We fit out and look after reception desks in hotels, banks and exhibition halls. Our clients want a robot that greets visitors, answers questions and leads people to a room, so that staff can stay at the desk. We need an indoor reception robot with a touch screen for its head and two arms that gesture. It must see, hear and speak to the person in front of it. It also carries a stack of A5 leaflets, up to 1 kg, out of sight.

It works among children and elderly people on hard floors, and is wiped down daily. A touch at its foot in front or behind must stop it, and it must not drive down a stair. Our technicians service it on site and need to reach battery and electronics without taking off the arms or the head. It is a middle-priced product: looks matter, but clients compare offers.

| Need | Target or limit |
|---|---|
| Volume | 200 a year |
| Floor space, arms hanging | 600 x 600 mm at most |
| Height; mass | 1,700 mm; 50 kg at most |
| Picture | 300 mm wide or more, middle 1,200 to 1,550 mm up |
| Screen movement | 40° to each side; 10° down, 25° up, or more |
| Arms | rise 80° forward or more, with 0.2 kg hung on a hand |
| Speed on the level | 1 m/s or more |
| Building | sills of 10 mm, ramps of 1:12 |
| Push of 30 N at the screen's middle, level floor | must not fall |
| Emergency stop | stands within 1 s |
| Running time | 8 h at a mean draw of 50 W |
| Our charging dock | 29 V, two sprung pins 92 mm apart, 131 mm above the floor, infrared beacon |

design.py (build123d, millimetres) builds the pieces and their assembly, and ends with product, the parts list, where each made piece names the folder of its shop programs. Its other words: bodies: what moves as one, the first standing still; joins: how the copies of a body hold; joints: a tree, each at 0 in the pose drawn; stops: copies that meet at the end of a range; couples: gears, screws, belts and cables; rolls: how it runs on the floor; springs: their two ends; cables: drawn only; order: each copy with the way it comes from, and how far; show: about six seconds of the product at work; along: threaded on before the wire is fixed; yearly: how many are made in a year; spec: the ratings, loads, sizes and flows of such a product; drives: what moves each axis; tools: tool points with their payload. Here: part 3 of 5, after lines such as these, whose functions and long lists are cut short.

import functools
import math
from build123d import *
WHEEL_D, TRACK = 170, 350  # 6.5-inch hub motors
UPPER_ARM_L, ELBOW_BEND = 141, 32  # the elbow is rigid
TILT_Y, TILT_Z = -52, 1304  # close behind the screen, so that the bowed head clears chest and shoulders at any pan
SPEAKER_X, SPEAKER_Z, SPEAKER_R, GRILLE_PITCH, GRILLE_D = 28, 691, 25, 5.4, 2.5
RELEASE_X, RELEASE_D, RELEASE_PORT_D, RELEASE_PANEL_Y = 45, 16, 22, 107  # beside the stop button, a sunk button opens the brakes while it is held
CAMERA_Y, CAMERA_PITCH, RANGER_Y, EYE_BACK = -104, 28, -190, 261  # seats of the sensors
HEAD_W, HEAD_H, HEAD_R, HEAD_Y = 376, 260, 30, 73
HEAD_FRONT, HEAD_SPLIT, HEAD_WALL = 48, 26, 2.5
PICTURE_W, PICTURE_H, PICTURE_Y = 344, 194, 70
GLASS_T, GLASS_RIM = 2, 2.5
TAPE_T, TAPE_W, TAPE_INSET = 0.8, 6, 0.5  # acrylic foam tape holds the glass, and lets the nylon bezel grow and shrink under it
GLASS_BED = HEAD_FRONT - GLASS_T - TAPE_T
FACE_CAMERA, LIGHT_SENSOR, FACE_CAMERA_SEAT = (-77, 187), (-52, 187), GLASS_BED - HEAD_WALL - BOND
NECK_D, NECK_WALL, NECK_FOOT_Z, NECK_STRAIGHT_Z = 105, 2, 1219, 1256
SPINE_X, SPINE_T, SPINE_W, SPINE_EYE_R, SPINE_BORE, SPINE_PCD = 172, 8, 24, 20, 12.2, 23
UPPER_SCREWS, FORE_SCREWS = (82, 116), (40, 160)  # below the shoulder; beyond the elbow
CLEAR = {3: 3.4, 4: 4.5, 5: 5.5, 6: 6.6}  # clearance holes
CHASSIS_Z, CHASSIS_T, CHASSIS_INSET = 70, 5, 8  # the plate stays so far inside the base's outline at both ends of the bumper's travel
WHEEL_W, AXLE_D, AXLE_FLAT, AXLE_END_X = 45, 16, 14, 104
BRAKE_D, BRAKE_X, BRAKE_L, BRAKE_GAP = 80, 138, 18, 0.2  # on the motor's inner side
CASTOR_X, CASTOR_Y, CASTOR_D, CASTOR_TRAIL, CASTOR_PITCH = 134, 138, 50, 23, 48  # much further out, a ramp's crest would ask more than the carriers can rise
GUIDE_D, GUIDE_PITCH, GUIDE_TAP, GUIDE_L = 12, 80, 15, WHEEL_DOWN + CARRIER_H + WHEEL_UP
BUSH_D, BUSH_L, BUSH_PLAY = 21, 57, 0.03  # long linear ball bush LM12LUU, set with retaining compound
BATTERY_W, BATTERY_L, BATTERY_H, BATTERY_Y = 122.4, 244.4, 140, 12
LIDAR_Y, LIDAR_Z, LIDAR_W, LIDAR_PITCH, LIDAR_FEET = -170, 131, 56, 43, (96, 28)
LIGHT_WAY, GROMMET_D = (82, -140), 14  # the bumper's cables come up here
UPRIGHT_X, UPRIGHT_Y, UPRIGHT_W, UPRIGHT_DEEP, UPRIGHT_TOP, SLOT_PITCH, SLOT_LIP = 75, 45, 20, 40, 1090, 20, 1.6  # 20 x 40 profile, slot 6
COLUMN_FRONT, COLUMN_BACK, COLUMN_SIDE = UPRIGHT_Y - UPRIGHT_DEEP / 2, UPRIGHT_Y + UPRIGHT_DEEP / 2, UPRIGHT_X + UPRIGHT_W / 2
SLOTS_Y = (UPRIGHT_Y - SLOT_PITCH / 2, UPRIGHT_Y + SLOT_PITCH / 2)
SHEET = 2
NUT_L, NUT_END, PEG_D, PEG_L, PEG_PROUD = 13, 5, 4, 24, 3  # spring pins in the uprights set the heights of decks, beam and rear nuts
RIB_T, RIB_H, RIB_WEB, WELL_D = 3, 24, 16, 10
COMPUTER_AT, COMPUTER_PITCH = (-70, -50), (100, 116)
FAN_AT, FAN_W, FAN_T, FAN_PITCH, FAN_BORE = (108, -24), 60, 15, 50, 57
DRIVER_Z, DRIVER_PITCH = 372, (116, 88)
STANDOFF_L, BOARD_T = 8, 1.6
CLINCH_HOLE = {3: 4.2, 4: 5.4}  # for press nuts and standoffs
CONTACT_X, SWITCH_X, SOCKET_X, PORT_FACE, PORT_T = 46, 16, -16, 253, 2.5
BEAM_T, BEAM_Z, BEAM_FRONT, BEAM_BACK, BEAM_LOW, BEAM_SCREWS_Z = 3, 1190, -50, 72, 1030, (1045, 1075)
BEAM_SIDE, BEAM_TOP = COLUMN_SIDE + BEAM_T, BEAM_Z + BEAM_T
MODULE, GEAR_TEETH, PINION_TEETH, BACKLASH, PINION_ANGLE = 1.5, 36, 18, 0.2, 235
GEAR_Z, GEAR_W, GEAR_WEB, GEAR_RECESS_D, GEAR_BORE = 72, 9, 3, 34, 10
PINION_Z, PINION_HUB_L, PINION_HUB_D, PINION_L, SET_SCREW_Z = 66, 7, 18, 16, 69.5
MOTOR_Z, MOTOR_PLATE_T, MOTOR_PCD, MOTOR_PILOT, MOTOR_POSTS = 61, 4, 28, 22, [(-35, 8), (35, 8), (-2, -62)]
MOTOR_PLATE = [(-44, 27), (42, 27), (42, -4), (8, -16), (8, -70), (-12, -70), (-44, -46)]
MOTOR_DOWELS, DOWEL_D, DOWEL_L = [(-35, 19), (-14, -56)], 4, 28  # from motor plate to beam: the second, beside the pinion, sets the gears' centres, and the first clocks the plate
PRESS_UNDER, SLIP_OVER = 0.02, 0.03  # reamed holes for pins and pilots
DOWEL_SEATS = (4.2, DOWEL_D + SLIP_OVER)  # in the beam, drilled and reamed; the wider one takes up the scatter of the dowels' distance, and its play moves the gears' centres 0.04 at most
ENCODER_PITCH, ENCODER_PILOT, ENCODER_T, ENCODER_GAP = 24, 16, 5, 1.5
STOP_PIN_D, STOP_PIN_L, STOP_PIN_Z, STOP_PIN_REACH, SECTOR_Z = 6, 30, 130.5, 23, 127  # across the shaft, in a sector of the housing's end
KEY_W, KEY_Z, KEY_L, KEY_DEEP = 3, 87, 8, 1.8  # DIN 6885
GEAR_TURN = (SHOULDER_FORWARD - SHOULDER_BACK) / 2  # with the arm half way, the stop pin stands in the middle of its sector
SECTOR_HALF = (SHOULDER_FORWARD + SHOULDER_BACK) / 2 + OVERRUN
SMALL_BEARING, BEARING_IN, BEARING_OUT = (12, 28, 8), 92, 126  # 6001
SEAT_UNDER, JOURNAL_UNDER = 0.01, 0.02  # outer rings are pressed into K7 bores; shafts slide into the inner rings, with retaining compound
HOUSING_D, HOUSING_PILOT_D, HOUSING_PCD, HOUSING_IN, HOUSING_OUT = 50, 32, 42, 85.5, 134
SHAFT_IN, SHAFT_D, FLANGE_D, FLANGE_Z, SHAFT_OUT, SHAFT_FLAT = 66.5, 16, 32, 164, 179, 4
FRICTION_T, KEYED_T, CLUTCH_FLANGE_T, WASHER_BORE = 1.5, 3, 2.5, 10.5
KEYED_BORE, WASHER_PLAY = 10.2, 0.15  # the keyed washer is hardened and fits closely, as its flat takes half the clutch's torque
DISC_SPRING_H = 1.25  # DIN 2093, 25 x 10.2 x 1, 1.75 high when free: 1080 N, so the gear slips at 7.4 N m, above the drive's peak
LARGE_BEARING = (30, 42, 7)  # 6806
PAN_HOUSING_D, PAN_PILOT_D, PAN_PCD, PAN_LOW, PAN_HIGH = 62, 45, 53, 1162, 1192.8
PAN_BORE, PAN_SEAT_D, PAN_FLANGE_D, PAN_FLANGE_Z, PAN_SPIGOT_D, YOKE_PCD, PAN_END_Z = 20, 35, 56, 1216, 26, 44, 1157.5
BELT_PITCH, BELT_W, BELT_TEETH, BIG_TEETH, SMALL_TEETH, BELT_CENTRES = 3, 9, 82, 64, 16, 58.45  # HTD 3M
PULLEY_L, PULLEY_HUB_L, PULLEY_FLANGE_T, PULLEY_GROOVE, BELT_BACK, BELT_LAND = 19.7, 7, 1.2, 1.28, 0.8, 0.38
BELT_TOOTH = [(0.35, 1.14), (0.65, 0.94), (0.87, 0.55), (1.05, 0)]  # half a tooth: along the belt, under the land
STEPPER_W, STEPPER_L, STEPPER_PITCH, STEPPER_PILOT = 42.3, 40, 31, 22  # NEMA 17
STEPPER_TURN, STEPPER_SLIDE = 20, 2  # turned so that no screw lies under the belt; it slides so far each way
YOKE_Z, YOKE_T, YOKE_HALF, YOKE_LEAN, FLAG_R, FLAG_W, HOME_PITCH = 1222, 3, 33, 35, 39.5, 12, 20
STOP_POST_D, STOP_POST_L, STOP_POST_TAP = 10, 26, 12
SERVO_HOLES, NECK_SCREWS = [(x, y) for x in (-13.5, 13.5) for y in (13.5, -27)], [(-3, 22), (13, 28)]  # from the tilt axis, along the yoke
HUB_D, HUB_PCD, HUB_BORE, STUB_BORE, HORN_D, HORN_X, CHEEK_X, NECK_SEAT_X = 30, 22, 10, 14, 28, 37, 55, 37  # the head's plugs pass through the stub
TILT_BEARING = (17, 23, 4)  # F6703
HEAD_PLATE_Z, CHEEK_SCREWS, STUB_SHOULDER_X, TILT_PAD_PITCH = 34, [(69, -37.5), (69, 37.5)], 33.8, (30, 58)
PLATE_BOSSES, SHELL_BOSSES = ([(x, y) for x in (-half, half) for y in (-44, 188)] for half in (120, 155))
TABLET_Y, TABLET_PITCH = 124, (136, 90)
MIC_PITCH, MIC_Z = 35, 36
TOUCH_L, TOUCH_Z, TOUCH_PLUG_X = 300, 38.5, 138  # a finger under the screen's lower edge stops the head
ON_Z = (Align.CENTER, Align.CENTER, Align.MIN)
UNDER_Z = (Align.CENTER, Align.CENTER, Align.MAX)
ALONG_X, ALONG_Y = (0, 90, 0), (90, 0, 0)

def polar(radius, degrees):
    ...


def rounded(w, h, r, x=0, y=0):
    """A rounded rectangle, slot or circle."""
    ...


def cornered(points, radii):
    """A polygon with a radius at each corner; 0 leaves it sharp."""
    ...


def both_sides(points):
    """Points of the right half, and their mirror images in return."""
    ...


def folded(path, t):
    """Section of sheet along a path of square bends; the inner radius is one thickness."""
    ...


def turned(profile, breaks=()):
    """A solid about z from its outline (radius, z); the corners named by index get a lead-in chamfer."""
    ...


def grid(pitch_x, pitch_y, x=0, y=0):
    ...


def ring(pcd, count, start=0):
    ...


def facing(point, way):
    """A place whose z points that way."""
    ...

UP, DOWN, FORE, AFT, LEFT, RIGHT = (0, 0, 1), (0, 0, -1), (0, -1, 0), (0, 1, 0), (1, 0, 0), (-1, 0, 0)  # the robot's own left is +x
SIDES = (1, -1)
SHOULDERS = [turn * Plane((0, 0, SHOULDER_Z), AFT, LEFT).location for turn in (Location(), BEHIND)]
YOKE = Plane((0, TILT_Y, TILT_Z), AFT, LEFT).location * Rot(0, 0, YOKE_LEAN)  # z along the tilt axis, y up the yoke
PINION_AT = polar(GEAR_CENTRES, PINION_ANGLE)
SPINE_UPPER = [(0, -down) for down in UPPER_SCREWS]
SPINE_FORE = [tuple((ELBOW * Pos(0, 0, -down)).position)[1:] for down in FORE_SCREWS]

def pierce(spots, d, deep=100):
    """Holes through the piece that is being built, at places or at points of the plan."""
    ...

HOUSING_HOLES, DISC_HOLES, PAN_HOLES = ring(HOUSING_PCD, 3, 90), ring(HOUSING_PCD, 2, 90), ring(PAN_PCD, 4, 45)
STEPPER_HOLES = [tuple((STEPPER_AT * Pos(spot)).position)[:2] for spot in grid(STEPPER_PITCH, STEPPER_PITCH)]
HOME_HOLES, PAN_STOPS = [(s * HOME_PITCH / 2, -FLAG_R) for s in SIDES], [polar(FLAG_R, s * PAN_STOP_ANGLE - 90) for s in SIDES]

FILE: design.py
def make_shoulder_beam():
    side, knee = COLUMN_SIDE + BEAM_T / 2, UPRIGHT_TOP - 4
    with BuildPart() as beam:
        with BuildSketch(Plane.XZ):
            add(folded(both_sides([(side, BEAM_LOW), (side, BEAM_Z + BEAM_T / 2)]), BEAM_T))
        extrude(amount=BEAM_BACK, both=True)
        with BuildSketch(Plane.YZ):
            add(cornered([(BEAM_FRONT, BEAM_TOP), (BEAM_FRONT, knee + 40), (-12, knee), (COLUMN_FRONT, BEAM_LOW), (BEAM_BACK, BEAM_LOW), (BEAM_BACK, BEAM_TOP)], (0, 10, 10, 5, 5, 0)))
        extrude(amount=BEAM_SIDE, both=True, mode=Mode.INTERSECT)
        with BuildSketch(Plane.XY.offset(BEAM_Z)):  # tongue for the stepper
            add(rounded(56, 56, 6, 0, BELT_CENTRES))
        extrude(amount=BEAM_T)
        with BuildSketch(Plane.XY.offset(BEAM_Z)):  # slots, to tighten the belt
            add([rounded(d, d + 2 * STEPPER_SLIDE, d, x, y) for spots, d in ((STEPPER_HOLES, CLEAR[3]), ([(0, BELT_CENTRES)], STEPPER_PILOT + 0.4)) for x, y in spots])
        extrude(amount=BEAM_T, mode=Mode.SUBTRACT)
        for spots, d in (([(0, 0)], PAN_PILOT_D + 0.2), (PAN_HOLES, CLEAR[4]), (HOME_HOLES, 3), (PAN_STOPS, CLEAR[6])):
            add(pierce([(x, y, BEAM_Z) for x, y in spots], d, 5), mode=Mode.SUBTRACT)
        for spots, d in (([(0, 0)], HOUSING_PILOT_D + 0.2), (HOUSING_HOLES + MOTOR_POSTS, CLEAR[4]), *(([spot], seat) for spot, seat in zip(MOTOR_DOWELS, DOWEL_SEATS))):
            add(pierce([frame * Pos(x, y, side) for frame in SHOULDERS for x, y in spots], d, 5), mode=Mode.SUBTRACT)
        add(pierce([facing((0, y, z), LEFT) for y in SLOTS_Y for z in BEAM_SCREWS_Z], CLEAR[4]), mode=Mode.SUBTRACT)
    return beam.part


def bearing_bore(bearing, start, end):
    """A seat at each end, and a land between them that the outer rings stand on."""
    seat, land, wide = (bearing[1] - SEAT_UNDER) / 2, bearing[1] / 2 - 1.5, bearing[2]
    return [(seat, end), (seat, end - wide), (land, end - wide), (land, start + wide), (seat, start + wide), (seat, start)]


MOUTH_R = SMALL_BEARING[1] / 2 + 0.25
HOUSING_PROFILE = [(HOUSING_PILOT_D / 2, HOUSING_IN), (HOUSING_PILOT_D / 2, BEAM_SIDE), (HOUSING_D / 2, BEAM_SIDE), (HOUSING_D / 2, HOUSING_OUT), (MOUTH_R, HOUSING_OUT), (MOUTH_R, BEARING_OUT + 0.5),
                   *bearing_bore(SMALL_BEARING, BEARING_IN, BEARING_OUT), (MOUTH_R, BEARING_IN - 0.5), (MOUTH_R, HOUSING_IN)]
HOUSING_BREAKS, HOUSING_TAP = [(0, 0.4), (2, 0.5), (3, 0.5), (4, 0.5), (13, 0.4)], 10


def stop_sector():
    """What the stop pin sweeps."""
    with BuildSketch() as sector:
        Polygon((0, 0), *(polar(HOUSING_D, turn) for turn in (-SECTOR_HALF, 0, SECTOR_HALF)), align=None)
        offset(amount=STOP_PIN_D / 2)
    return sector.sketch


def make_shoulder_housing():
    with BuildPart() as housing:
        add(turned(HOUSING_PROFILE, HOUSING_BREAKS))
        add([pierce([(x, y, BEAM_SIDE) for x, y in HOUSING_HOLES], 4, HOUSING_TAP), pierce([(x, y, HOUSING_OUT) for x, y in DISC_HOLES], 3, HOUSING_TAP)], mode=Mode.SUBTRACT)
        with BuildSketch(Plane.XY.offset(SECTOR_Z)):
            add(stop_sector())
        extrude(amount=HOUSING_OUT - SECTOR_Z, mode=Mode.SUBTRACT)
    return housing.part


# The clutch, from the shaft's inner end: nut, disc spring, keyed washer, friction washer, the gear's web, friction washer, hub.
# It lies before the encoder and the stop pin, so both keep to the arm when it slips
GEAR_END = GEAR_Z + GEAR_W
LINING_Z = (GEAR_END - GEAR_WEB - FRICTION_T, GEAR_END)
KEYED_Z, CLUTCH_Z, CLUTCH_END = LINING_Z[0] - KEYED_T, GEAR_END + FRICTION_T, BEARING_IN - 0.1
POLE_D, POLE_T, HOLDER_D, SPIGOT_D, SPIGOT_L, SPIGOT_HOLE = 6, 2.5, 8, 5, 4, 5  # the encoder's magnet, and the holder that keeps it off the steel
SMALL_JOURNAL, LARGE_JOURNAL, TILT_JOURNAL = ((bearing[0] - JOURNAL_UNDER) / 2 for bearing in (SMALL_BEARING, LARGE_BEARING, TILT_BEARING))
GEAR_SEAT, THREAD_END, SHAFT_FLAT_END = GEAR_BORE / 2 - 0.015, KEYED_Z + 1, LINING_Z[0] + 0.5
SHAFT_PROFILE = [(GEAR_SEAT, SHAFT_IN), (GEAR_SEAT, CLUTCH_END), (SMALL_JOURNAL, CLUTCH_END), (SMALL_JOURNAL, BEARING_OUT), (SHAFT_D / 2, BEARING_OUT),
                 (SHAFT_D / 2, FLANGE_Z), (FLANGE_D / 2, FLANGE_Z), (FLANGE_D / 2, SPINE_X), (6, SPINE_X), (6, SHAFT_OUT),
                 (0, SHAFT_OUT), (0, SHAFT_IN + SPIGOT_HOLE), (SPIGOT_D / 2, SHAFT_IN + SPIGOT_HOLE), (SPIGOT_D / 2, SHAFT_IN)]  # the inner end is threaded M10 x 1
SHAFT_BREAKS = [(0, 0.6), (2, 0.3), (6, 0.5), (9, 1), (13, 0.3)]
FLANGE_HOLES = ring(SPINE_PCD, 4, 45)
LARGE_CLIP = (28.6, 1.6, 1.5, 3.5)  # DIN 471: groove, its width, the ring's thickness and width


def make_shoulder_shaft():
    with BuildPart() as shaft:
        add(turned(SHAFT_PROFILE, SHAFT_BREAKS))
        with BuildSketch(Plane.YZ.offset(GEAR_BORE / 2 - KEY_DEEP)):
            add(rounded(KEY_W, KEY_L, KEY_W, 0, KEY_Z))
        extrude(amount=KEY_W, mode=Mode.SUBTRACT)
        with Locations((SHAFT_FLAT, 0, SHAFT_FLAT_END)):
            Box(4, SHAFT_D, 20, align=(Align.MIN, Align.CENTER, Align.MAX), mode=Mode.SUBTRACT)
        add([pierce([facing((0, 0, STOP_PIN_Z), LEFT)], STOP_PIN_D - PRESS_UNDER), pierce([(x, y, SPINE_X) for x, y in FLANGE_HOLES], 4, 10)], mode=Mode.SUBTRACT)  # M4
    return shaft.part


HOLDER_PROFILE = [(HOLDER_D / 2, MOTOR_Z), (HOLDER_D / 2, SHAFT_IN), (SPIGOT_D / 2 - 0.025, SHAFT_IN), (SPIGOT_D / 2 - 0.025, SHAFT_IN + SPIGOT_L), (0, SHAFT_IN + SPIGOT_L),
                  (0, MOTOR_Z + POLE_T), (POLE_D / 2 + 0.05, MOTOR_Z + POLE_T), (POLE_D / 2 + 0.05, MOTOR_Z)]
HOLDER_BREAKS = [(3, 0.4)]


def make_magnet_holder():
    return turned(HOLDER_PROFILE, HOLDER_BREAKS)


def spur_teeth(count):
    """Involute teeth of 20 degrees; one points along x."""
    pitch = MODULE * count / 2
    base, root, tip = pitch * math.cos(math.radians(20)), pitch - 1.25 * MODULE, pitch + 1.05 * MODULE
    involute = lambda r: math.tan(math.acos(min(base / r, 1))) - math.acos(min(base / r, 1))
    half = lambda r: math.degrees((math.pi * MODULE - BACKLASH) / 4 / pitch + involute(pitch) - involute(r))
    foot, pitch_angle = root + 0.35 * MODULE, 360 / count
    blend_angle = half(foot) + math.degrees(0.3 * MODULE / root)
    with BuildSketch() as wheel:
        with BuildLine():
            for k in range(count):
                middle = k * pitch_angle
                for s in SIDES:
                    Spline(polar(root, middle + s * blend_angle), polar(root + 0.1 * MODULE, middle + s * (0.7 * half(foot) + 0.3 * blend_angle)),
                           *(polar(r, middle + s * half(r)) for r in (foot + (tip - foot) * j / 5 for j in range(6))))
                RadiusArc(polar(tip, middle + half(tip)), polar(tip, middle - half(tip)), tip)
                RadiusArc(polar(root, middle + pitch_angle - blend_angle), polar(root, middle + blend_angle), root)
        make_face()
    return wheel.sketch


KEYWAY_TO, MOTOR_SHAFT_D, MOTOR_FLAT = GEAR_BORE / 2 + 1.4, 8, 3
GEAR_TIP, PINION_TIP, PINION_END = MODULE * (GEAR_TEETH / 2 + 1), MODULE * (PINION_TEETH / 2 + 1), PINION_Z + PINION_L
GEAR_PROFILE = [(GEAR_TIP, GEAR_Z), (GEAR_TIP, GEAR_END), (GEAR_BORE / 2, GEAR_END), (GEAR_BORE / 2, GEAR_END - GEAR_WEB), (GEAR_RECESS_D / 2, GEAR_END - GEAR_WEB), (GEAR_RECESS_D / 2, GEAR_Z)]
CLUTCH_PROFILE = [(FLANGE_D / 2, CLUTCH_Z), (FLANGE_D / 2, CLUTCH_Z + CLUTCH_FLANGE_T), (SHAFT_D / 2, CLUTCH_Z + CLUTCH_FLANGE_T), (SHAFT_D / 2, CLUTCH_END), (GEAR_BORE / 2, CLUTCH_END), (GEAR_BORE / 2, CLUTCH_Z)]
PINION_PROFILE = [(PINION_HUB_D / 2, PINION_Z), (PINION_HUB_D / 2, PINION_Z + PINION_HUB_L), (PINION_TIP, PINION_Z + PINION_HUB_L), (PINION_TIP, PINION_END),
                  (MOTOR_FLAT, PINION_END), (MOTOR_FLAT, PINION_Z)]  # drilled, before the bore is broached
GEAR_BREAKS, CLUTCH_BREAKS, PINION_BREAKS = [(2, 0.3), (5, 0.5)], [(1, 0.3), (3, 0.3), (4, 0.3)], [(0, 0.5), (5, 1.4)]


def flatted_bore(d, flat):
    with BuildSketch() as bore:
        Circle(d / 2)
        with Locations((flat, 0)):
            Rectangle(2 * d, 2 * d, align=(Align.MAX, Align.CENTER), mode=Mode.INTERSECT)
    return bore.sketch


def pinion_bore():
    """The motor shaft's flat carries the torque; the set screw only takes up the play."""
    return flatted_bore(MOTOR_SHAFT_D + 0.04, MOTOR_FLAT + 0.03)


def tooth_gaps(count):
    """What the hob takes out of a blank."""
    with BuildSketch() as gaps:
        Circle(MODULE * (count / 2 + 2))
        add(spur_teeth(count), mode=Mode.SUBTRACT)
    return gaps.sketch


def make_shoulder_gear():
    with BuildPart() as gear:
        add(turned(GEAR_PROFILE, GEAR_BREAKS))
        extrude(tooth_gaps(GEAR_TEETH), amount=GEAR_END, mode=Mode.SUBTRACT)
    return gear.part


def make_clutch_hub():
    with BuildPart() as hub:
        add(turned(CLUTCH_PROFILE, CLUTCH_BREAKS))
        Box(KEYWAY_TO, KEY_W, 2 * BEARING_IN, align=(Align.MIN, Align.CENTER, Align.CENTER), mode=Mode.SUBTRACT)
    return hub.part


def make_pinion():
    with BuildPart() as pinion:
        add(turned(PINION_PROFILE, PINION_BREAKS))
        extrude(tooth_gaps(PINION_TEETH), amount=PINION_END, mode=Mode.SUBTRACT)
        extrude(pinion_bore(), amount=PINION_END, mode=Mode.SUBTRACT)
        with Locations(facing((0, 0, SET_SCREW_Z), LEFT)):
            Cylinder(2, PINION_HUB_D, align=ON_Z, mode=Mode.SUBTRACT)  # M4
    return pinion.part


MOTOR_HOLES = [(PINION_AT[0] + x, PINION_AT[1] + y) for x, y in ring(MOTOR_PCD, 4, 45)]
ENCODER_HOLES = ring(ENCODER_PITCH, 2, 90)


def make_motor_plate():
    with BuildPart() as plate:
        with BuildSketch():
            add(cornered(MOTOR_PLATE, [5] * len(MOTOR_PLATE)))
            for spots, d in (([PINION_AT], MOTOR_PILOT + SLIP_OVER), ([(0, 0)], ENCODER_PILOT + SLIP_OVER), (MOTOR_DOWELS, DOWEL_D - PRESS_UNDER), (MOTOR_HOLES, CLEAR[3]), (MOTOR_POSTS, 4), (ENCODER_HOLES, 3)):
                with Locations(*spots):
                    Circle(d / 2, mode=Mode.SUBTRACT)
        extrude(amount=MOTOR_PLATE_T)
    return plate.part


def make_friction_washer():
    with BuildPart() as washer:
        Cylinder(FLANGE_D / 2, FRICTION_T, align=ON_Z)
        Hole(WASHER_BORE / 2)
    return washer.part


def make_keyed_washer():
    with BuildPart() as washer:
        Cylinder(FLANGE_D / 2, KEYED_T, align=ON_Z)
        extrude(flatted_bore(KEYED_BORE, SHAFT_FLAT + WASHER_PLAY), amount=KEYED_T, mode=Mode.SUBTRACT)
    return washer.part


def make_spine():
    """Flat, with x to the robot's back and y up."""
    reach = FORE_SCREWS[-1] + SPINE_W / 2
    with BuildPart() as spine:
        with BuildSketch() as outline:
            Circle(SPINE_EYE_R)
            for start, turn, long in (((0, 0), -90, UPPER_ARM_L), ((0, -UPPER_ARM_L), -90 - ELBOW_BEND, reach - SPINE_W / 2)):
                with Locations(Pos(*start) * Rot(0, 0, turn) * Pos(long / 2, 0)):
                    SlotCenterToCenter(long, SPINE_W)
            Circle(SPINE_BORE / 2, mode=Mode.SUBTRACT)
            with Locations(*ring(SPINE_PCD, 4, 45 + GEAR_TURN)):
                Circle(CLEAR[4] / 2, mode=Mode.SUBTRACT)
            with Locations(*SPINE_UPPER, *SPINE_FORE):
                Circle(2, mode=Mode.SUBTRACT)  # M4
        extrude(amount=SPINE_T)
    return spine.part


# ================================================================ neck drives
PAN_HOUSING_PROFILE = [(PAN_HOUSING_D / 2, PAN_LOW), (PAN_HOUSING_D / 2, BEAM_Z), (PAN_PILOT_D / 2, BEAM_Z), (PAN_PILOT_D / 2, PAN_HIGH), *bearing_bore(LARGE_BEARING, PAN_LOW, PAN_HIGH)]
PAN_HOUSING_BREAKS = [(0, 0.5), (1, 0.5), (3, 0.4), (4, 0.4), (9, 0.5)]


def make_pan_housing():
    with BuildPart() as housing:
        add(turned(PAN_HOUSING_PROFILE, PAN_HOUSING_BREAKS))
        add(pierce([(x, y, BEAM_Z) for x, y in PAN_HOLES], 4, HOUSING_TAP), mode=Mode.SUBTRACT)
    return housing.part


def make_stop_post():
    with BuildPart() as post:
        Cylinder(STOP_POST_D / 2, STOP_POST_L, align=ON_Z)
        Cylinder(3, STOP_POST_TAP, align=ON_Z, mode=Mode.SUBTRACT)  # M6
    return post.part


YOKE_HOLES = ring(YOKE_PCD, 4, 45)
PAN_SHAFT_PROFILE = [(LARGE_JOURNAL, PAN_END_Z), (LARGE_JOURNAL, PAN_HIGH), (16.5, PAN_HIGH), (16.5, PAN_HIGH + 2), (PAN_SEAT_D / 2 - 0.015, PAN_HIGH + 2), (PAN_SEAT_D / 2 - 0.015, PAN_FLANGE_Z),
                     (PAN_FLANGE_D / 2, PAN_FLANGE_Z), (PAN_FLANGE_D / 2, YOKE_Z), (PAN_SPIGOT_D / 2, YOKE_Z), (PAN_SPIGOT_D / 2, YOKE_Z + YOKE_T), (PAN_BORE / 2, YOKE_Z + YOKE_T), (PAN_BORE / 2, PAN_END_Z)]
PAN_SHAFT_BREAKS = [(0, 0.8), (4, 0.5), (6, 0.5), (7, 0.5), (9, 0.5), (10, 1), (11, 1)]


def make_pan_shaft():
    with BuildPart() as shaft:
        add(turned(PAN_SHAFT_PROFILE, PAN_SHAFT_BREAKS))
        with BuildSketch(Plane.XY.offset(PAN_LOW)):
            Circle(PAN_SEAT_D)
            Circle(LARGE_CLIP[0] / 2, mode=Mode.SUBTRACT)
        extrude(amount=-LARGE_CLIP[1], mode=Mode.SUBTRACT)
        add(pierce([(x, y, YOKE_Z) for x, y in YOKE_HOLES], 4, 10), mode=Mode.SUBTRACT)  # M4
    return shaft.part


@functools.cache
def whole_yoke():
    side, base, half = YOKE_HALF - YOKE_T / 2, YOKE_Z + YOKE_T / 2, PAN_FLANGE_D / 2
    head = [tuple((YOKE * Pos(x, y)).position)[1:] for x, y in ((19, -105), (19, 36), (-19, 20), (-19, -34))]
    with BuildPart() as yoke:
        with BuildSketch(Plane.XZ):
            add(folded(both_sides([(side, TILT_Z + 50), (side, base)]), YOKE_T))
        extrude(amount=80, both=True)
        with BuildSketch(Plane.YZ):
            add(cornered([(-half, YOKE_Z), (head[0][0], YOKE_Z), *head, (-half, NECK_STRAIGHT_Z + 2)], (0, 0, 0, 6, 8, 6, 6)))
        extrude(amount=YOKE_HALF, both=True, mode=Mode.INTERSECT)
        with BuildSketch(Plane.YZ):  # flag for the home switch and the stop posts
            add(folded([(0, base), (-FLAG_R, base), (-FLAG_R, BEAM_TOP + 6)], YOKE_T))
        extrude(amount=FLAG_W / 2, both=True)
        add([pierce([(0, 0, base)], PAN_SPIGOT_D + 0.2, 5), pierce([(x, y, base) for x, y in YOKE_HOLES], CLEAR[4], 5)], mode=Mode.SUBTRACT)
        for spots, z, d in (([(0, 0)], side, HORN_D + 1), (SERVO_HOLES, side, CLEAR[3]), ([(0, 0)], -side, TILT_BEARING[1] - SEAT_UNDER), (NECK_SCREWS, side, 3), (NECK_SCREWS, -side, 3)):
            add(pierce([YOKE * Pos(x, y, z) for x, y in spots], d, 5), mode=Mode.SUBTRACT)
    return yoke.part


def yoke_half(keep, at):
    """The fork is too narrow to fold in one piece; each half has two screws in the pan shaft's flange."""
    with BuildPart() as half:
        add(whole_yoke())
        split(bisect_by=Plane.YZ.offset(at), keep=keep)
    return half.part


def make_yoke_left():
    return yoke_half(Keep.TOP, -FLAG_W / 2)


def make_yoke_right():
    return yoke_half(Keep.BOTTOM, -FLAG_W / 2 - 0.5)


HUB_HOLES = ring(HUB_PCD, 4, 45)
HUB_PROFILE = [(HUB_D / 2, HORN_X), (HUB_D / 2, CHEEK_X), (HUB_BORE / 2, CHEEK_X), (HUB_BORE / 2, HORN_X)]
STUB_END = STUB_SHOULDER_X - TILT_BEARING[2] - 1
STUB_PROFILE = [(TILT_JOURNAL, STUB_END), (TILT_JOURNAL, STUB_SHOULDER_X), (9.4, STUB_SHOULDER_X), (9.4, STUB_SHOULDER_X + 1), (HUB_D / 2, STUB_SHOULDER_X + 1),
                (HUB_D / 2, CHEEK_X), (STUB_BORE / 2, CHEEK_X), (STUB_BORE / 2, STUB_END)]
HUB_BREAKS, STUB_BREAKS = [(0, 0.5), (1, 0.5)], [(0, 0.5), (4, 0.5), (5, 0.5)]


def make_tilt_hub():
    with BuildPart() as hub:
        add(turned(HUB_PROFILE, HUB_BREAKS))
        add(pierce(HUB_HOLES, CLEAR[3]), mode=Mode.SUBTRACT)
    return hub.part


def make_tilt_stub():
    with BuildPart() as stub:
        add(turned(STUB_PROFILE, STUB_BREAKS))
        add(pierce([(x, y, CHEEK_X) for x, y in HUB_HOLES], 3, HOUSING_TAP), mode=Mode.SUBTRACT)  # M3
    return stub.part


CHEEK = Plane.YZ.location  # the hubs' frame within the head's


def make_cheek():
    x, top, half = CHEEK_X + SHEET / 2, HEAD_PLATE_Z - SHEET / 2, CHEEK_SCREWS[1][1] + 8.5
    with BuildPart() as cheek:
        with BuildSketch(Plane.XZ):
            add(folded([(x, -24), (x, top), (CHEEK_SCREWS[0][0] + 8, top)], SHEET))
        extrude(amount=half, both=True)
        with BuildSketch(Plane.YZ):
            add(cornered(both_sides([(15, -18), (half, HEAD_PLATE_Z - 14), (half, HEAD_PLATE_Z)]), (10, 0, 0, 0, 0, 10)))
        extrude(amount=2 * CHEEK_X, mode=Mode.INTERSECT)
        add([pierce(CHEEK_SCREWS, CLEAR[4]), pierce([CHEEK], STUB_BORE + 0.4), pierce([CHEEK * Pos(*spot) for spot in HUB_HOLES], CLEAR[3])], mode=Mode.SUBTRACT)
    return cheek.part


CHEEK_HOLES = [(s * x, s * y) for s in SIDES for x, y in CHEEK_SCREWS]
TABLET_HOLES = grid(*TABLET_PITCH, 0, TABLET_Y)


def make_head_plate():
    (x, low), (_, top) = PLATE_BOSSES[2:]
    with BuildPart() as plate:
        with BuildSketch():
            add(rounded(2 * x + 14, top - low + 12, 6, 0, (top + low) / 2))
            add([rounded(100, 60, 12, 0, TABLET_Y), *(rounded(24, 190, 12, s * 100, HEAD_Y) for s in SIDES), rounded(30, 26, 6, FACE_CAMERA[0] + 27, top + 2)], mode=Mode.SUBTRACT)
            for spots, d in ((PLATE_BOSSES, CLEAR[3]), (CHEEK_HOLES, CLINCH_HOLE[4]), (TABLET_HOLES, CLINCH_HOLE[3])):
                with Locations(*spots):
                    Circle(d / 2, mode=Mode.SUBTRACT)
        extrude(amount=SHEET)
    return plate.part


# ================================================================ standard parts
PITCH = {3: 0.5, 4: 0.7, 5: 0.8, 6: 1, 8: 1.25}
HEADS = {"ISO7380": {3: (5.7, 1.65, 2), 4: (7.6, 2.2, 2.5), 5: (9.5, 2.75, 3), 6: (10.5, 3.3, 4)}, "ISO4762": {3: (5.5, 3, 2.5), 4: (7, 4, 3), 5: (8.5, 5, 4), 6: (10, 6, 5)},
         "ISO7045": {3: (5.6, 2.4, 3), 4: (8, 3.1, 4.4)}, "TAPPING": {2.2: (4.2, 1.8, 2), 2.9: (5.5, 2.4, 3)}}  # across, high, drive
NUTS, CLINCH_NUTS = {4: (7, 3.2), 6: (10, 5.2), 10: (16, 5), 12: (18, 6)}, {3: (6.3, 1.5), 4: (7.9, 2)}  # across, high


def prism(af, start, end, bore=0):
    with BuildPart() as hexagon:
        with BuildSketch(Plane.XY.offset(start)):
            RegularPolygon(af / 2, 6, major_radius=False)
            if bore:
                Circle(bore / 2, mode=Mode.SUBTRACT)
        extrude(amount=end - start)
    return hexagon.part


def sleeve(outside, bore, start, end):
    return turned([(outside / 2, start), (outside / 2, end), (bore / 2, end), (bore / 2, start)])


def make_screw(kind, d, long):
    across, high, drive = HEADS[kind][d]
    rim, crown = {"ISO4762": (0.9, 0.9), "ISO7380": (0.3, 0.5)}.get(kind, (0.55, 0.6))
    point = (0.2, 0.8 * d) if kind == "TAPPING" else (0.39 * d, 0.12 * d)
    with BuildPart() as screw:
        add(turned([(0, -long), (point[0], -long), (d / 2, point[1] - long), (d / 2, 0), (across / 2, 0), (across / 2, rim * high), (crown * across / 2, high), (0, high)]))
        with BuildSketch(Plane.XY.offset(high)):
            if kind in ("ISO7045", "TAPPING"):
                Rectangle(drive, 0.2 * d)
                Rectangle(0.2 * d, drive)
            else:
                RegularPolygon(drive / 2, 6, major_radius=False)
        extrude(amount=-0.55 * high, mode=Mode.SUBTRACT)
    return screw.part


def make_set_screw(d, long):
    with BuildPart() as screw:
        add(turned([(0, -long), (d / 2, -long), (d / 2, 0), (0, 0)], [(1, 0.12 * d)]))
        add(prism(d / 2, -0.4 * long, 0), mode=Mode.SUBTRACT)
    return screw.part


def make_lock_nut(d):
    af, high = NUTS[d]
    with BuildPart() as nut:
        add([prism(af, 0, high, d), turned([(d / 2, high), (0.47 * af, high), (0.4 * af, high + 0.3 * d), (d / 2, high + 0.3 * d)])])
    return nut.part


def make_clinch_nut(d):
    shank, (across, high) = CLINCH_HOLE[d] / 2, CLINCH_NUTS[d]
    return turned([(shank, -0.9), (shank, 0), (across / 2, 0), (across / 2, high), (d / 2, high), (d / 2, -0.9)])


def make_dowel(d, long):
    return turned([(0, 0), (d / 2, 0), (d / 2, long), (0, long)], [(1, 0.4), (2, 0.4)])


@functools.cache
def standard(name):
    """A standard part by its name."""
    kind, size = name.split()
    d, long = (float(n) for n in (size.lstrip("M") + "x0").split("x")[:2])
    if kind in HEADS:
        return make_screw(kind, d, long)
    return {"ISO4026": lambda: make_set_screw(d, long), "ISO4032": lambda: prism(NUTS[d][0], 0, NUTS[d][1], d), "ISO4035": lambda: prism(NUTS[d][0], 0, NUTS[d][1], d),
            "INSERT": lambda: sleeve(d + 1, d, -long, 0), "STANDOFF": lambda: sleeve(CLINCH_HOLE[d], d, 0, long), "MAGNET": lambda: sleeve(d, 0, 0, long), "FOOT": lambda: turned([(0, -long), (0.42 * d, -long), (d / 2, 0), (0, 0)]),
            "ISO7040": lambda: make_lock_nut(d), "CLINCH": lambda: make_clinch_nut(d), "ISO2338": lambda: make_dowel(d, long)}[kind]()


def make_slot_nut():  # for slot 6, M4; the slot runs along x
    with BuildPart() as nut:
        with BuildSketch(Plane.YZ.offset(-NUT_END)):
            Polygon(*both_sides([(4, -3.1), (5, -2.1), (5, 0), (2.9, 0), (2.9, 1.3)]), align=None)
        extrude(amount=NUT_L)
        with Locations((NUT_L - NUT_END - 2.5, 0, SLOT_LIP - 4.5)):
            Sphere(1.5)  # sprung against the slot's floor
        Hole(2)
    return nut.part


def make_peg():  # ISO 8752
    with BuildPart() as pin:
        add(turned([(PEG_D / 2, 0), (PEG_D / 2, -PEG_L), (1.2, -PEG_L), (1.2, 0)], [(0, 0.4), (1, 0.4)]))
        Box(0.5, PEG_D, PEG_L, align=(Align.CENTER, Align.MAX, Align.MAX), mode=Mode.SUBTRACT)
    return pin.part


def make_standoff(long):  # M4, male and female
    with BuildPart() as standoff:
        add([prism(7, 0, long), sleeve(4, 0, -8, 0)])
        add(sleeve(4, 0, long - 8, long), mode=Mode.SUBTRACT)
    return standoff.part


def make_grommet():
    r = GROMMET_D / 2
    return turned([(r - 0.5, -2), (r + 0.6, 0), (r, 0), (r, CHASSIS_T), (r + 1.5, CHASSIS_T), (r + 1.5, CHASSIS_T + 2), (r - 3, CHASSIS_T + 2), (r - 3, -2)], [(k, 0.8) for k in (5, 6, 7)])

def make_sheet_grommet(hole, bore, flange, t):
    """The sheet lies from z = 0 to SHEET."""
    return turned([(flange / 2, -t), (flange / 2, 0), (hole / 2, 0), (hole / 2, SHEET), (flange / 2, SHEET), (flange / 2, SHEET + t), (bore / 2, SHEET + t), (bore / 2, -t)], [(k, 0.4 * t) for k in (0, 5, 6, 7)])


def make_cable_bush():
    r = STUB_BORE / 2
    barbs = [point for z in (-8, -5.5, -3) for point in ((r - 0.15, z), (r + 0.04, z + 2), (r + 0.04, z + 2.5))]
    return turned([(r + 1, 1), (r - 0.7, 1), (r - 0.7, -8), *barbs, (r - 0.15, -0.5), (r - 0.15, 0), (r + 1, 0)], [(1, 0.4)])


def make_guide_shaft():  # h6
    with BuildPart() as shaft:
        add(turned([(0, 0), (GUIDE_D / 2, 0), (GUIDE_D / 2, GUIDE_L), (0, GUIDE_L)], [(1, 0.5), (2, 0.5)]))
        add(pierce([(0, 0, 0), (0, 0, GUIDE_L)], 6, GUIDE_TAP), mode=Mode.SUBTRACT)  # M6
    return shaft.part


def make_ball_bush():
    bore, rim = GUIDE_D / 2 + 0.02, BUSH_D / 2
    with BuildPart() as bush:
        add(turned([(bore, 0), (rim, 0), (rim, BUSH_L), (bore, BUSH_L)], [(k, 0.4) for k in range(4)]))
        add([sleeve(BUSH_D, BUSH_D - 1, z, z + 1.3) for z in (5.5, BUSH_L - 6.8)], mode=Mode.SUBTRACT)  # grooves for retaining rings
    return bush.part


def race_d(bearing):
    return bearing[0] + 0.32 * (bearing[1] - bearing[0])


def make_inner_ring(bearing):
    bore, race = bearing[0] / 2, race_d(bearing) / 2
    return turned([(bore, 0), (bore, bearing[2]), (race, bearing[2]), (race, 0)], [(0, 0.3), (1, 0.3)])


def make_outer_ring(bearing, flange=0):
    rim, race, shield, wide = bearing[1] / 2, (0.3 * bearing[0] + 0.7 * bearing[1]) / 2, race_d(bearing) / 2 + 0.1, bearing[2]
    with BuildPart() as outer:
        add(turned([(rim, 0), (rim, wide), (race, wide), (race, wide - 0.3), (shield, wide - 0.3), (shield, 0.3), (race, 0.3), (race, 0)], [(0, 0.3), (1, 0.3)]))  # with balls and shields
        if flange:
            add(sleeve(2 * rim + 1.5, 2 * race, wide - flange, wide))
    return outer.part


def make_circlip(groove, _, t, wide):
    with BuildPart() as clip:
        with BuildSketch():
            with Locations((0, 0.2 * wide)):
                Circle(groove / 2 + 0.8 * wide)
            with Locations((0, -groove / 2 - 0.4 * wide)):
                RectangleRounded(4.6 * wide, 2 * wide, 0.5 * wide)
                with GridLocations(3 * wide, 0, 2, 1):
                    Circle(0.35 * wide, mode=Mode.SUBTRACT)
                Rectangle(1.3 * wide, 3 * wide, mode=Mode.SUBTRACT)
            Circle(groove / 2, mode=Mode.SUBTRACT)
        extrude(amount=t)
    return clip.part


def make_key():
    with BuildPart() as key:
        extrude(rounded(KEY_W, KEY_L, KEY_W), amount=KEY_W)
    return key.part


def make_disc_spring():
    return turned([(12.5, 0), (12.5, 1), (5.1, DISC_SPRING_H), (5.1, DISC_SPRING_H - 1)])


# ================================================================ bought units
CASTOR_AXLE = Pos(-CASTOR_TRAIL, 0, CASTOR_D / 2 - CHASSIS_Z) * Rot(*ALONG_Y)


def make_castor_plate():
    with BuildPart() as plate:
        extrude(rounded(CASTOR_PITCH + 12, CASTOR_PITCH + 12, 5), amount=-2)
        with GridLocations(CASTOR_PITCH, CASTOR_PITCH, 2, 2):
            Hole(3.1)
        add(turned([(0, -2), (14.4, -2), (18.4, -5.6), (4, -5.6), (4, -12.2), (5.8, -12.2), (3.6, -14), (0, -14)]))  # upper race and king pin
    return plate.part


def make_castor_fork():
    with BuildPart() as fork:
        with BuildSketch(Plane.YZ):
            add(folded(both_sides([(13.5, -CHASSIS_Z), (13.5, -11)]), 2))
        extrude(amount=CASTOR_D, both=True)
        with BuildSketch(Plane.XZ):
            x, _, z = CASTOR_AXLE.position
            add(cornered([(20, -10), (20, -18), (x + 2, z - 9), (x - 10, z - 6), (-20, -10)], (0, 0, 6, 6, 0)))
        extrude(amount=CASTOR_D, both=True, mode=Mode.INTERSECT)
        add(turned([(0, -10), (20, -10), (18.4, -6), (0, -6)]))  # lower race
        add(sleeve(8.2, 0, -13, 0), mode=Mode.SUBTRACT)
        with Locations(CASTOR_AXLE):
            add([sleeve(6, 0, -15, 15), prism(9.6, 14.5, 18.4), prism(9.6, -18.4, -14.5)])
    return fork.part


def make_castor_wheel():
    r = CASTOR_D / 2
    with BuildPart() as wheel:
        with BuildSketch(Plane.XZ):
            half = [(3.1, 12.3), (7.4, 12.3), (7.4, 4), (16.5, 4), (16.5, 10), (r, 10)]
            add(cornered([*half, *((x, -z) for x, z in half[::-1])], (0, 0, 0, 0, 0, 3.2, 3.2, 0, 0, 0, 0, 0)))
        revolve(axis=Axis.Z)
    return wheel.part


RIM_D, HUB_HALF = 130, 20
BRAKE_IN, BRAKE_OUT = BRAKE_X - TRACK / 2, BRAKE_X + BRAKE_L - TRACK / 2  # from the wheel's middle


def make_hub_stator():
    end = AXLE_END_X - TRACK / 2
    with BuildPart() as stator:
        add([turned([(0, end), (AXLE_D / 2, end), (AXLE_D / 2, 15), (0, 15)], [(1, 0.5)]), sleeve(RIM_D - 20, 0, -12, 12)])
        with Locations((0, AXLE_D / 2 - AXLE_FLAT, end)):
            Box(AXLE_D, 4, BRAKE_X - AXLE_END_X - 0.5, align=(Align.CENTER, Align.MAX, Align.MIN), mode=Mode.SUBTRACT)
    return stator.part


def make_hub_brake():
    """Coil, springs and armature, fast on the axle; without current they clamp the disc on the hub's side."""
    return turned([(AXLE_D / 2, BRAKE_IN), (BRAKE_D / 2, BRAKE_IN), (BRAKE_D / 2, BRAKE_OUT), (AXLE_D / 2, BRAKE_OUT)], [(1, 1)])


def make_hub_rotor():
    r, bore, disc, face = RIM_D / 2, AXLE_D / 2 + 0.05, BRAKE_D / 2 - 2, BRAKE_OUT + BRAKE_GAP
    return turned([(bore, face), (disc, face), (disc, 3 - HUB_HALF), (r - 10, 3 - HUB_HALF), (r - 8, -HUB_HALF), (r, -HUB_HALF), (r, HUB_HALF), (r - 8, HUB_HALF), (r - 10, HUB_HALF - 3),
                   (20, HUB_HALF - 3), (18, HUB_HALF), (0, HUB_HALF), (0, 15.2), (bore, 15.2), (bore, 12.2), (r - 9.5, 12.2), (r - 9.5, -12.2), (bore, -12.2)])


def make_tyre():
    with BuildPart() as tyre:
        add(sleeve(WHEEL_D, RIM_D, -WHEEL_W / 2, WHEEL_W / 2))
        fillet(tyre.edges().filter_by(GeomType.CIRCLE).group_by(SortBy.RADIUS)[-1], 12)
    return tyre.part


def socket(w, deep, high, at, way):
    """A keyed plug's housing that stands on a unit."""
    with BuildPart() as housing:
        with Locations(Plane(at, AFT if way[0] else LEFT, way).location):
            Box(w, deep, high, align=ON_Z)
            with Locations((0, 0, 1)):
                Box(w - 1.6, deep - 1.6, high, align=ON_Z, mode=Mode.SUBTRACT)
    return housing.part


BATTERY_PLUG, BATTERY_DATA = (48, 100, BATTERY_H), (30, 108, BATTERY_H)


def make_battery():
    with BuildPart() as pack:
        Box(BATTERY_W, BATTERY_L, BATTERY_H, align=ON_Z)
        fillet(pack.edges(), 4)
        add([socket(16, 9, 8, BATTERY_PLUG, UP), socket(10, 6, 6, BATTERY_DATA, UP)])
    return pack.part


def make_lidar():
    with BuildPart() as lidar:
        extrude(rounded(LIDAR_W, LIDAR_W, 8), amount=27)
        add(turned([(0, 27), (26, 27), (26, 48), (0, 48)], [(2, 3)]))
        add(pierce(grid(LIDAR_PITCH, LIDAR_PITCH), 3, 6), mode=Mode.SUBTRACT)
        add(socket(10, 6, 4, (0, LIDAR_W / 2, 12), AFT))
    return lidar.part


DROP_LOW, DROP_HIGH = -42, 20  # from the chassis plate's underside


def make_drop_sensor():
    return turned([(0, DROP_LOW + 0.6), (4.5, DROP_LOW + 0.6), (4.5, DROP_LOW), (6, DROP_LOW), (6, DROP_HIGH - 4), (4, DROP_HIGH - 4), (3, DROP_HIGH), (0, DROP_HIGH)])


def finned_case(w, long, high, pitch, hole, sockets):
    """A unit on a base plate with four holes, with fins on top and sockets on its sides."""
    with BuildPart() as case:
        extrude(rounded(pitch[0] + 10, pitch[1] + 10, 4), amount=2)
        add(pierce(grid(*pitch), hole), mode=Mode.SUBTRACT)
        Box(w, long, high, align=ON_Z)
        with Locations((0, 0, high)):
            with GridLocations(8, 0, int(w // 8) - 1, 1):
                Box(5, long, 6, align=UNDER_Z, mode=Mode.SUBTRACT)
        add([socket(10, 7, 5, at, way) for at, way in sockets])
    return case.part


COMPUTER_PORTS = {name: ((43, 46 - 11 * k, 16), LEFT) for k, name in enumerate(("supply", "tablet", "body", "chest", "speakers", "depth", "base", "lidar"))}
DRIVER_PORTS = {"supply": ((63, 0, 12), LEFT), "stop": ((-63, 0, 12), RIGHT), "link": ((0, -37, 12), FORE), "left": ((-40, -37, 12), FORE), "right": ((40, -37, 12), FORE)}


def make_computer():
    return finned_case(86, 120, 40, COMPUTER_PITCH, CLEAR[3], COMPUTER_PORTS.values())


def make_wheel_driver():
    return finned_case(126, 74, 31, DRIVER_PITCH, CLEAR[4], DRIVER_PORTS.values())


def make_fan_frame():
    with BuildPart() as frame:
        extrude(rounded(FAN_W, FAN_W, 4), amount=FAN_T)
        add([pierce([(0, 0)], FAN_BORE), pierce(grid(FAN_PITCH, FAN_PITCH), 4.3)], mode=Mode.SUBTRACT)
        add([sleeve(29, 0, FAN_T - 2.4, FAN_T), sleeve(3, 0, 3, FAN_T)])
        with Locations((0, 0, FAN_T)):
            with PolarLocations(21.5, 3):
                Box(15.5, 3.8, 2.4, align=UNDER_Z)
    return frame.part


def make_fan_rotor():
    with BuildPart() as rotor:
        add(sleeve(29, 0, 0.5, FAN_T - 2.6))
        with PolarLocations(20.5, 7):
            with Locations((0, 0, 6.4)):
                Box(13, 13, 1, rotation=(40, 0, 0))
        add(sleeve(3.1, 0, 2.9, FAN_T), mode=Mode.SUBTRACT)
    return rotor.part


GEARBOX_L, GEARMOTOR_L = 39.5, 110.5


def make_gearmotor():
    with BuildPart() as motor:
        add(turned([(0, -GEARMOTOR_L), (16.1, -GEARMOTOR_L), (16.1, 14 - GEARMOTOR_L), (17.9, 14 - GEARMOTOR_L), (17.9, -GEARBOX_L), (18, -GEARBOX_L), (18, 0), (MOTOR_PILOT / 2, 0), (MOTOR_PILOT / 2, 2.5),
                    (MOTOR_SHAFT_D / 2 + 0.05, 2.5), (MOTOR_SHAFT_D / 2 + 0.05, -7), (0, -7)], [(3, 1), (6, 0.4)]))
        add(pierce(ring(MOTOR_PCD, 4, 45), 3, 7), mode=Mode.SUBTRACT)
        add(socket(15, 5, 4.5, (0, -7, -GEARMOTOR_L), DOWN))
    return motor.part


def flatted_shaft(d, flat, start, end):
    with BuildPart() as shaft:
        add(turned([(0, start), (d / 2 - 0.01, start), (d / 2 - 0.01, end), (0, end)], [(2, 0.4)]))
        with Locations((flat, 0, end)):
            Box(d, d, 15, align=(Align.MIN, Align.CENTER, Align.MAX), mode=Mode.SUBTRACT)
    return shaft.part


def make_gearmotor_shaft():
    return flatted_shaft(MOTOR_SHAFT_D, MOTOR_FLAT, -7, 20)


def make_shoulder_encoder():
    with BuildPart() as encoder:
        extrude(rounded(ENCODER_PILOT + 2, ENCODER_PITCH + 7, 3), amount=-ENCODER_T)
        add(sleeve(ENCODER_PILOT, 0, 0, 2))
        add([sleeve(HOLDER_D + 4, 0, -ENCODER_GAP, 2), pierce(ENCODER_HOLES, CLEAR[3])], mode=Mode.SUBTRACT)
        add(socket(8, 4, 4, (0, 0, -ENCODER_T), DOWN))
    return encoder.part


def make_stepper():
    with BuildPart() as motor:
        Box(STEPPER_W, STEPPER_W, STEPPER_L, align=UNDER_Z)
        chamfer(motor.edges().filter_by(Axis.Z), 4.5)
        add(sleeve(STEPPER_PILOT, 0, 0, 2))
        add([sleeve(5.1, 0, -7, 2), pierce(grid(STEPPER_PITCH, STEPPER_PITCH), 3, 4.5)], mode=Mode.SUBTRACT)
        add(socket(12, 6, 5, (-STEPPER_W / 2, 0, 8 - STEPPER_L), RIGHT))
    return motor.part


def make_stepper_shaft():
    return flatted_shaft(5, 2, -7, 24)


def pitch_r(teeth):
    return teeth * BELT_PITCH / (2 * math.pi)


BELT_SLANT = math.asin((pitch_r(BIG_TEETH) - pitch_r(SMALL_TEETH)) / BELT_CENTRES)
BELT_RUN = BELT_CENTRES * math.cos(BELT_SLANT)
BIG_PHASE = 180 - math.degrees(BELT_SLANT) + 180 / BIG_TEETH
SMALL_PHASE = 180 - math.degrees(BELT_SLANT + (BELT_PITCH / 2 - BELT_RUN) / pitch_r(SMALL_TEETH))
# Teeth, bore, hub, flanges, set screw, and where its tip bears. Only the small pulley has flanges, so the belt slides onto the large one from above
PULLEYS = {"pan": (BIG_TEETH, PAN_SEAT_D, 48, False, 4, PAN_SEAT_D / 2 - 0.015), "motor": (SMALL_TEETH, 5, 12, True, 3, 2)}


def make_pulley(teeth, bore, hub, flanged, screw, _):
    """Its hub's end lies at z = 0, the teeth below."""
    tip = pitch_r(teeth) - BELT_LAND
    with BuildPart() as pulley:
        with BuildSketch(Plane.XY.offset(-PULLEY_HUB_L)):
            Circle(tip)
            with PolarLocations(tip, teeth):
                SlotOverall(2 * PULLEY_GROOVE, 2.2, mode=Mode.SUBTRACT)
        extrude(amount=PULLEY_HUB_L - PULLEY_L)
        add(sleeve(hub, 0, -PULLEY_HUB_L, 0))
        if flanged:
            add([sleeve(2 * tip + 3.5, 0, -top - PULLEY_FLANGE_T, -top) for top in (PULLEY_HUB_L, PULLEY_L - PULLEY_FLANGE_T)])
        add(turned([(0, -PULLEY_L), (bore / 2, -PULLEY_L), (bore / 2, -0.4), (bore / 2 + 0.4, 0), (0, 0)]), mode=Mode.SUBTRACT)
        with Locations(facing((0, 0, -PULLEY_HUB_L / 2), LEFT)):
            Cylinder(screw / 2, hub, align=ON_Z, mode=Mode.SUBTRACT)
    return pulley.part


def on_belt(along, out):
    """The point so far along the belt and so far outside its pitch line; the small pulley lies on the x axis."""
    big, small = pitch_r(BIG_TEETH), pitch_r(SMALL_TEETH)
    wrap, start = small * (math.pi - 2 * BELT_SLANT), math.pi / 2 - BELT_SLANT
    if along < BELT_RUN:
        x, radius, turn, run = 0, big, start, along
    elif along < 2 * BELT_RUN + wrap:
        x, radius, turn, run = BELT_CENTRES, small, start - min(along - BELT_RUN, wrap) / small, max(along - BELT_RUN - wrap, 0)
    else:
        x, radius, turn, run = 0, big, -start - (along - 2 * BELT_RUN - wrap) / big, 0
    return x + (radius + out) * math.cos(turn) + run * math.sin(turn), (radius + out) * math.sin(turn) - run * math.cos(turn)


def make_belt():
    tooth = [(-u, deep) for u, deep in BELT_TOOTH[::-1]] + BELT_TOOTH
    (x0, y0), (x1, y1) = on_belt(0, BELT_BACK), on_belt(BELT_RUN, BELT_BACK)
    with BuildPart() as belt:
        with BuildSketch():
            with BuildLine():
                ThreePointArc((x0, y0), (-pitch_r(BIG_TEETH) - BELT_BACK, 0), (x0, -y0))
                ThreePointArc((x1, y1), (BELT_CENTRES + pitch_r(SMALL_TEETH) + BELT_BACK, 0), (x1, -y1))
                for s in SIDES:
                    Line((x0, s * y0), (x1, s * y1))
            make_face()
            Polygon(*[on_belt((k + 0.5) * BELT_PITCH + u, -BELT_LAND - deep) for k in range(BELT_TEETH) for u, deep in tooth][::-1], align=None, mode=Mode.SUBTRACT)
        extrude(amount=BELT_W / 2, both=True)
    return belt.part


def make_slotted_switch():
    with BuildPart() as switch:
        extrude(rounded(HOME_PITCH + 7, 7, 7), amount=3)
        Box(6, 11, 13, align=ON_Z)
        with Locations((0, 0, 4)):
            Box(6, 5.6, 9, align=ON_Z, mode=Mode.SUBTRACT)
        add(pierce([(s * HOME_PITCH / 2, 0) for s in SIDES], CLEAR[3]), mode=Mode.SUBTRACT)
    return switch.part


SERVO_FACE, SERVO_DEEP = YOKE_HALF - YOKE_T, 34


def make_servo_case():
    with BuildPart() as case:
        with BuildSketch(Plane.XY.offset(SERVO_FACE)):
            add(rounded(36, 50, 3, 0, -7))
        extrude(amount=-SERVO_DEEP)
        add([pierce([(x, y, SERVO_FACE) for x, y in SERVO_HOLES], 3, 6), pierce([(0, 0, SERVO_FACE)], 8.1, 5)], mode=Mode.SUBTRACT)
        add(socket(10, 5, 4, (0, -32, SERVO_FACE - SERVO_DEEP + 8), FORE))
    return case.part


def make_servo_horn():
    with BuildPart() as horn:
        add([sleeve(HORN_D, 0, SERVO_FACE + 0.5, HORN_X), sleeve(8, 0, SERVO_FACE - 5, HORN_X), sleeve(HUB_BORE - 0.1, 0, HORN_X, HORN_X + 2)])
        add(pierce([(x, y, HORN_X) for x, y in HUB_HOLES], 3, 6), mode=Mode.SUBTRACT)
    return horn.part


def make_display_glass():
    with BuildPart() as glass:
        with BuildSketch(Plane.XY.offset(HEAD_FRONT)):
            add(rounded(HEAD_W - 2 * GLASS_RIM, HEAD_H - 2 * GLASS_RIM, HEAD_R - GLASS_RIM, 0, HEAD_Y))
            add([rounded(PICTURE_W, PICTURE_H, 0.5, 0, PICTURE_Y), rounded(12, 12, 12, *FACE_CAMERA), rounded(4.4, 4.4, 5, *LIGHT_SENSOR)], mode=Mode.SUBTRACT)
        extrude(amount=-GLASS_T)
    return glass.part


def make_display_tape():
    """Laid from the roll along the glass's edge, with its ends butted."""
    with BuildPart() as tape:
        with BuildSketch(Plane.XY.offset(GLASS_BED)):
            for rim, mode in ((GLASS_RIM + TAPE_INSET, Mode.ADD), (GLASS_RIM + TAPE_INSET + TAPE_W, Mode.SUBTRACT)):
                add(rounded(HEAD_W - 2 * rim, HEAD_H - 2 * rim, HEAD_R - rim, 0, HEAD_Y), mode=mode)
        extrude(amount=TAPE_T)
    return tape.part


PANEL_BACK = HEAD_FRONT - GLASS_T - 5


def make_display_panel():
    with BuildPart() as panel:
        with BuildSketch(Plane.XY.offset(HEAD_FRONT)):
            add(rounded(PICTURE_W, PICTURE_H, 0.5, 0, PICTURE_Y))
        extrude(amount=-GLASS_T)
        with Locations((0, PICTURE_Y, PANEL_BACK)):
            Box(PICTURE_W + 7, PICTURE_H + 11, 5, align=ON_Z)
    return panel.part


def make_face_camera():
    (x, y), seat = FACE_CAMERA, FACE_CAMERA_SEAT
    with BuildPart() as camera:
        with Locations((x + 11, y, seat)):
            Box(54, 20, 2.4, align=UNDER_Z)
        with Locations(FACE_CAMERA):
            add(turned([(0, seat), (5.8, seat), (5.8, HEAD_FRONT - 0.2), (4.2, HEAD_FRONT - 0.2), (2.5, HEAD_FRONT - 1.5), (0, HEAD_FRONT - 1)]))
        with Locations(LIGHT_SENSOR):
            add(sleeve(4, 0, seat, HEAD_FRONT - 0.4))
    return camera.part


def module(w, long, t, parts):
    """A bought board, with what stands on it as blocks: x, y, width, length, height."""
    with BuildPart() as board:
        Box(w, long, t, align=ON_Z)
        for x, y, *size in parts:
            with Locations((x, y, t)):
                Box(*size, align=ON_Z)
    return board.part


TABLET_PORTS = {"supply": 56, "link": 40, "camera": 20, "microphones": 0, "touch": -24, "screen": -50}  # along its lower edge


def make_tablet_board():
    with BuildPart() as board:
        add(module(TABLET_PITCH[0] + 10, TABLET_PITCH[1] + 12, BOARD_T, [(0, 4, 40, 40, 8), (-42, 10, 14, 26, 2), (42, 10, 18, 18, 2)]))
        add([socket(12, 6, 6, (x, -36, BOARD_T), UP) for x in TABLET_PORTS.values()])
        add(pierce(grid(*TABLET_PITCH), 3.2), mode=Mode.SUBTRACT)
    return board.part


def make_microphone_strip():
    return module(5 * MIC_PITCH + 15, 8, 1.2, [(MIC_PITCH * (k - 2.5), 0, 4, 3, 1) for k in range(6)])


def make_touch_strip():
    return module(TOUCH_L, 8, 0.8, [(TOUCH_PLUG_X, 0, 8, 5, 3)])


def make_chest_camera():
    with BuildPart() as camera:
        Box(CAMERA_PITCH + 6, CAMERA_PITCH + 6, BOARD_T, align=UNDER_Z)
        add(turned([(0, 0), (7, 0), (7, 10), (5, 10), (4, 9.2), (0, 10.4)]))
        add(pierce(ring(CAMERA_PITCH, 2), 2.4), mode=Mode.SUBTRACT)
        add(socket(9, 5, 4, (0, -10, -BOARD_T), DOWN))
    return camera.part


def make_depth_camera():
    with BuildPart() as camera:
        extrude(rounded(20, 64, 3), amount=-18)
        add(socket(9, 5, 4, (0, -20, -18), DOWN))
    return camera.part


def make_ranger():
    return turned([(0, -14), (15, -14), (15, 4), (13, 4), (12.5, 3), (0, 3.6)], [(2, 0.6)])


def make_dock_eye():
    return module(36, 9, 8, [(0, 0, 9, 5, 3)])


def make_presence_sensor():
    return module(24, 12, 5, [(0, 0, 8, 4, 3)])


def make_speaker():
    r = SPEAKER_R
    return turned([(r, 0), (r, -2), (r - 3, -2.4), (10, -3.4), (9, -5.5), (0, -5.5), (0, -1), (5, -1.6), (r - 2, -0.4), (r - 2, 0)])


def make_stop_body():  # 22 mm, without its contacts
    return turned([(0, -13), (11, -13), (11, 0), (14.75, 0), (14.75, 11), (9.15, 11), (9.15, 5), (0, 5)], [(4, 1)])


def make_stop_head():
    with BuildPart() as head:
        add(sleeve(40, 0, 20, 39))
        fillet(head.edges().group_by(Axis.Z)[-1], 9.5)
        add(sleeve(18.1, 0, 10, 20))
    return head.part


def make_stop_nut():
    with BuildPart() as nut:
        add(sleeve(29, 22, -RIB_T - 6, -RIB_T))
        add(pierce(ring(29, 12), 2.9), mode=Mode.SUBTRACT)
    return nut.part


def make_stop_contacts():
    with BuildPart() as contacts:
        with Locations((0, 0, -13)):
            Box(29.5, 29.5, 6, align=UNDER_Z)
        with Locations((0, 0, -19)):
            with GridLocations(10, 0, 2, 1):
                Box(9.7, 38, 28, align=UNDER_Z)
    return contacts.part


RELEASE_TRAVEL, RELEASE_DEEP, RELEASE_TAB, RELEASE_GRIP, RELEASE_NUT_H = 2.5, 26, 7, 2, 3


def make_release_body():  # 16 mm push button
    r = RELEASE_D / 2
    with BuildPart() as body:
        add(turned([(0, -RELEASE_DEEP), (r - 1, -RELEASE_DEEP), (r - 1, -15), (r, -15), (r, 0), (r + 1, 0), (r + 1, 2), (6.1, 2), (6.1, -0.6 - RELEASE_TRAVEL), (0, -0.6 - RELEASE_TRAVEL)], [(6, 0.8)]))
        with Locations((0, 0, -RELEASE_DEEP)):
            with GridLocations(4, 0, 3, 1):
                Box(0.5, 2.8, RELEASE_TAB, align=UNDER_Z)
    return body.part


def make_release_button():
    return turned([(0, -0.5), (6, -0.5), (6, 2.3), (0, 2.3)], [(2, 0.25)])


def make_release_nut():
    return prism(18, -RELEASE_GRIP - RELEASE_NUT_H, -RELEASE_GRIP, RELEASE_D + 0.08)


def make_switch_housing():  # rocker switch 21 x 15
    with BuildPart() as housing:
        Box(21, 15, 2, align=ON_Z)
        Box(18.9, 12.7, 12.5, align=UNDER_Z)
        with BuildSketch(Plane.XZ):  # snap wedges
            Polygon(*both_sides([(9.4, -8), (10.1, -PORT_T - 0.4), (9.4, -PORT_T + 0.4)]), align=None)
        extrude(amount=2.8, both=True)
        with Locations((0, 0, -4.6)):
            Box(16.9, 11.3, 8, align=ON_Z, mode=Mode.SUBTRACT)
        add(pierce([facing((0, 0, 1), AFT)], 1.3, 6.1), mode=Mode.SUBTRACT)
        with Locations((0, 0, -12.5), (7, 0, -12.5)):
            Box(0.8, 4.8, 7.5, align=UNDER_Z)
    return housing.part


def make_switch_rocker():
    with BuildPart() as rocker:
        with BuildSketch(Plane.XZ):
            Circle(8.3)
            Polygon(*both_sides([(8.3, -2), (8.3, 2.8)])[:2], (0, 1.3), (-8.3, 2.8), (-8.3, -2), align=None, mode=Mode.INTERSECT)
        extrude(amount=5.5, both=True)
        Cylinder(0.6, 12.1, rotation=ALONG_Y)
    return rocker.part
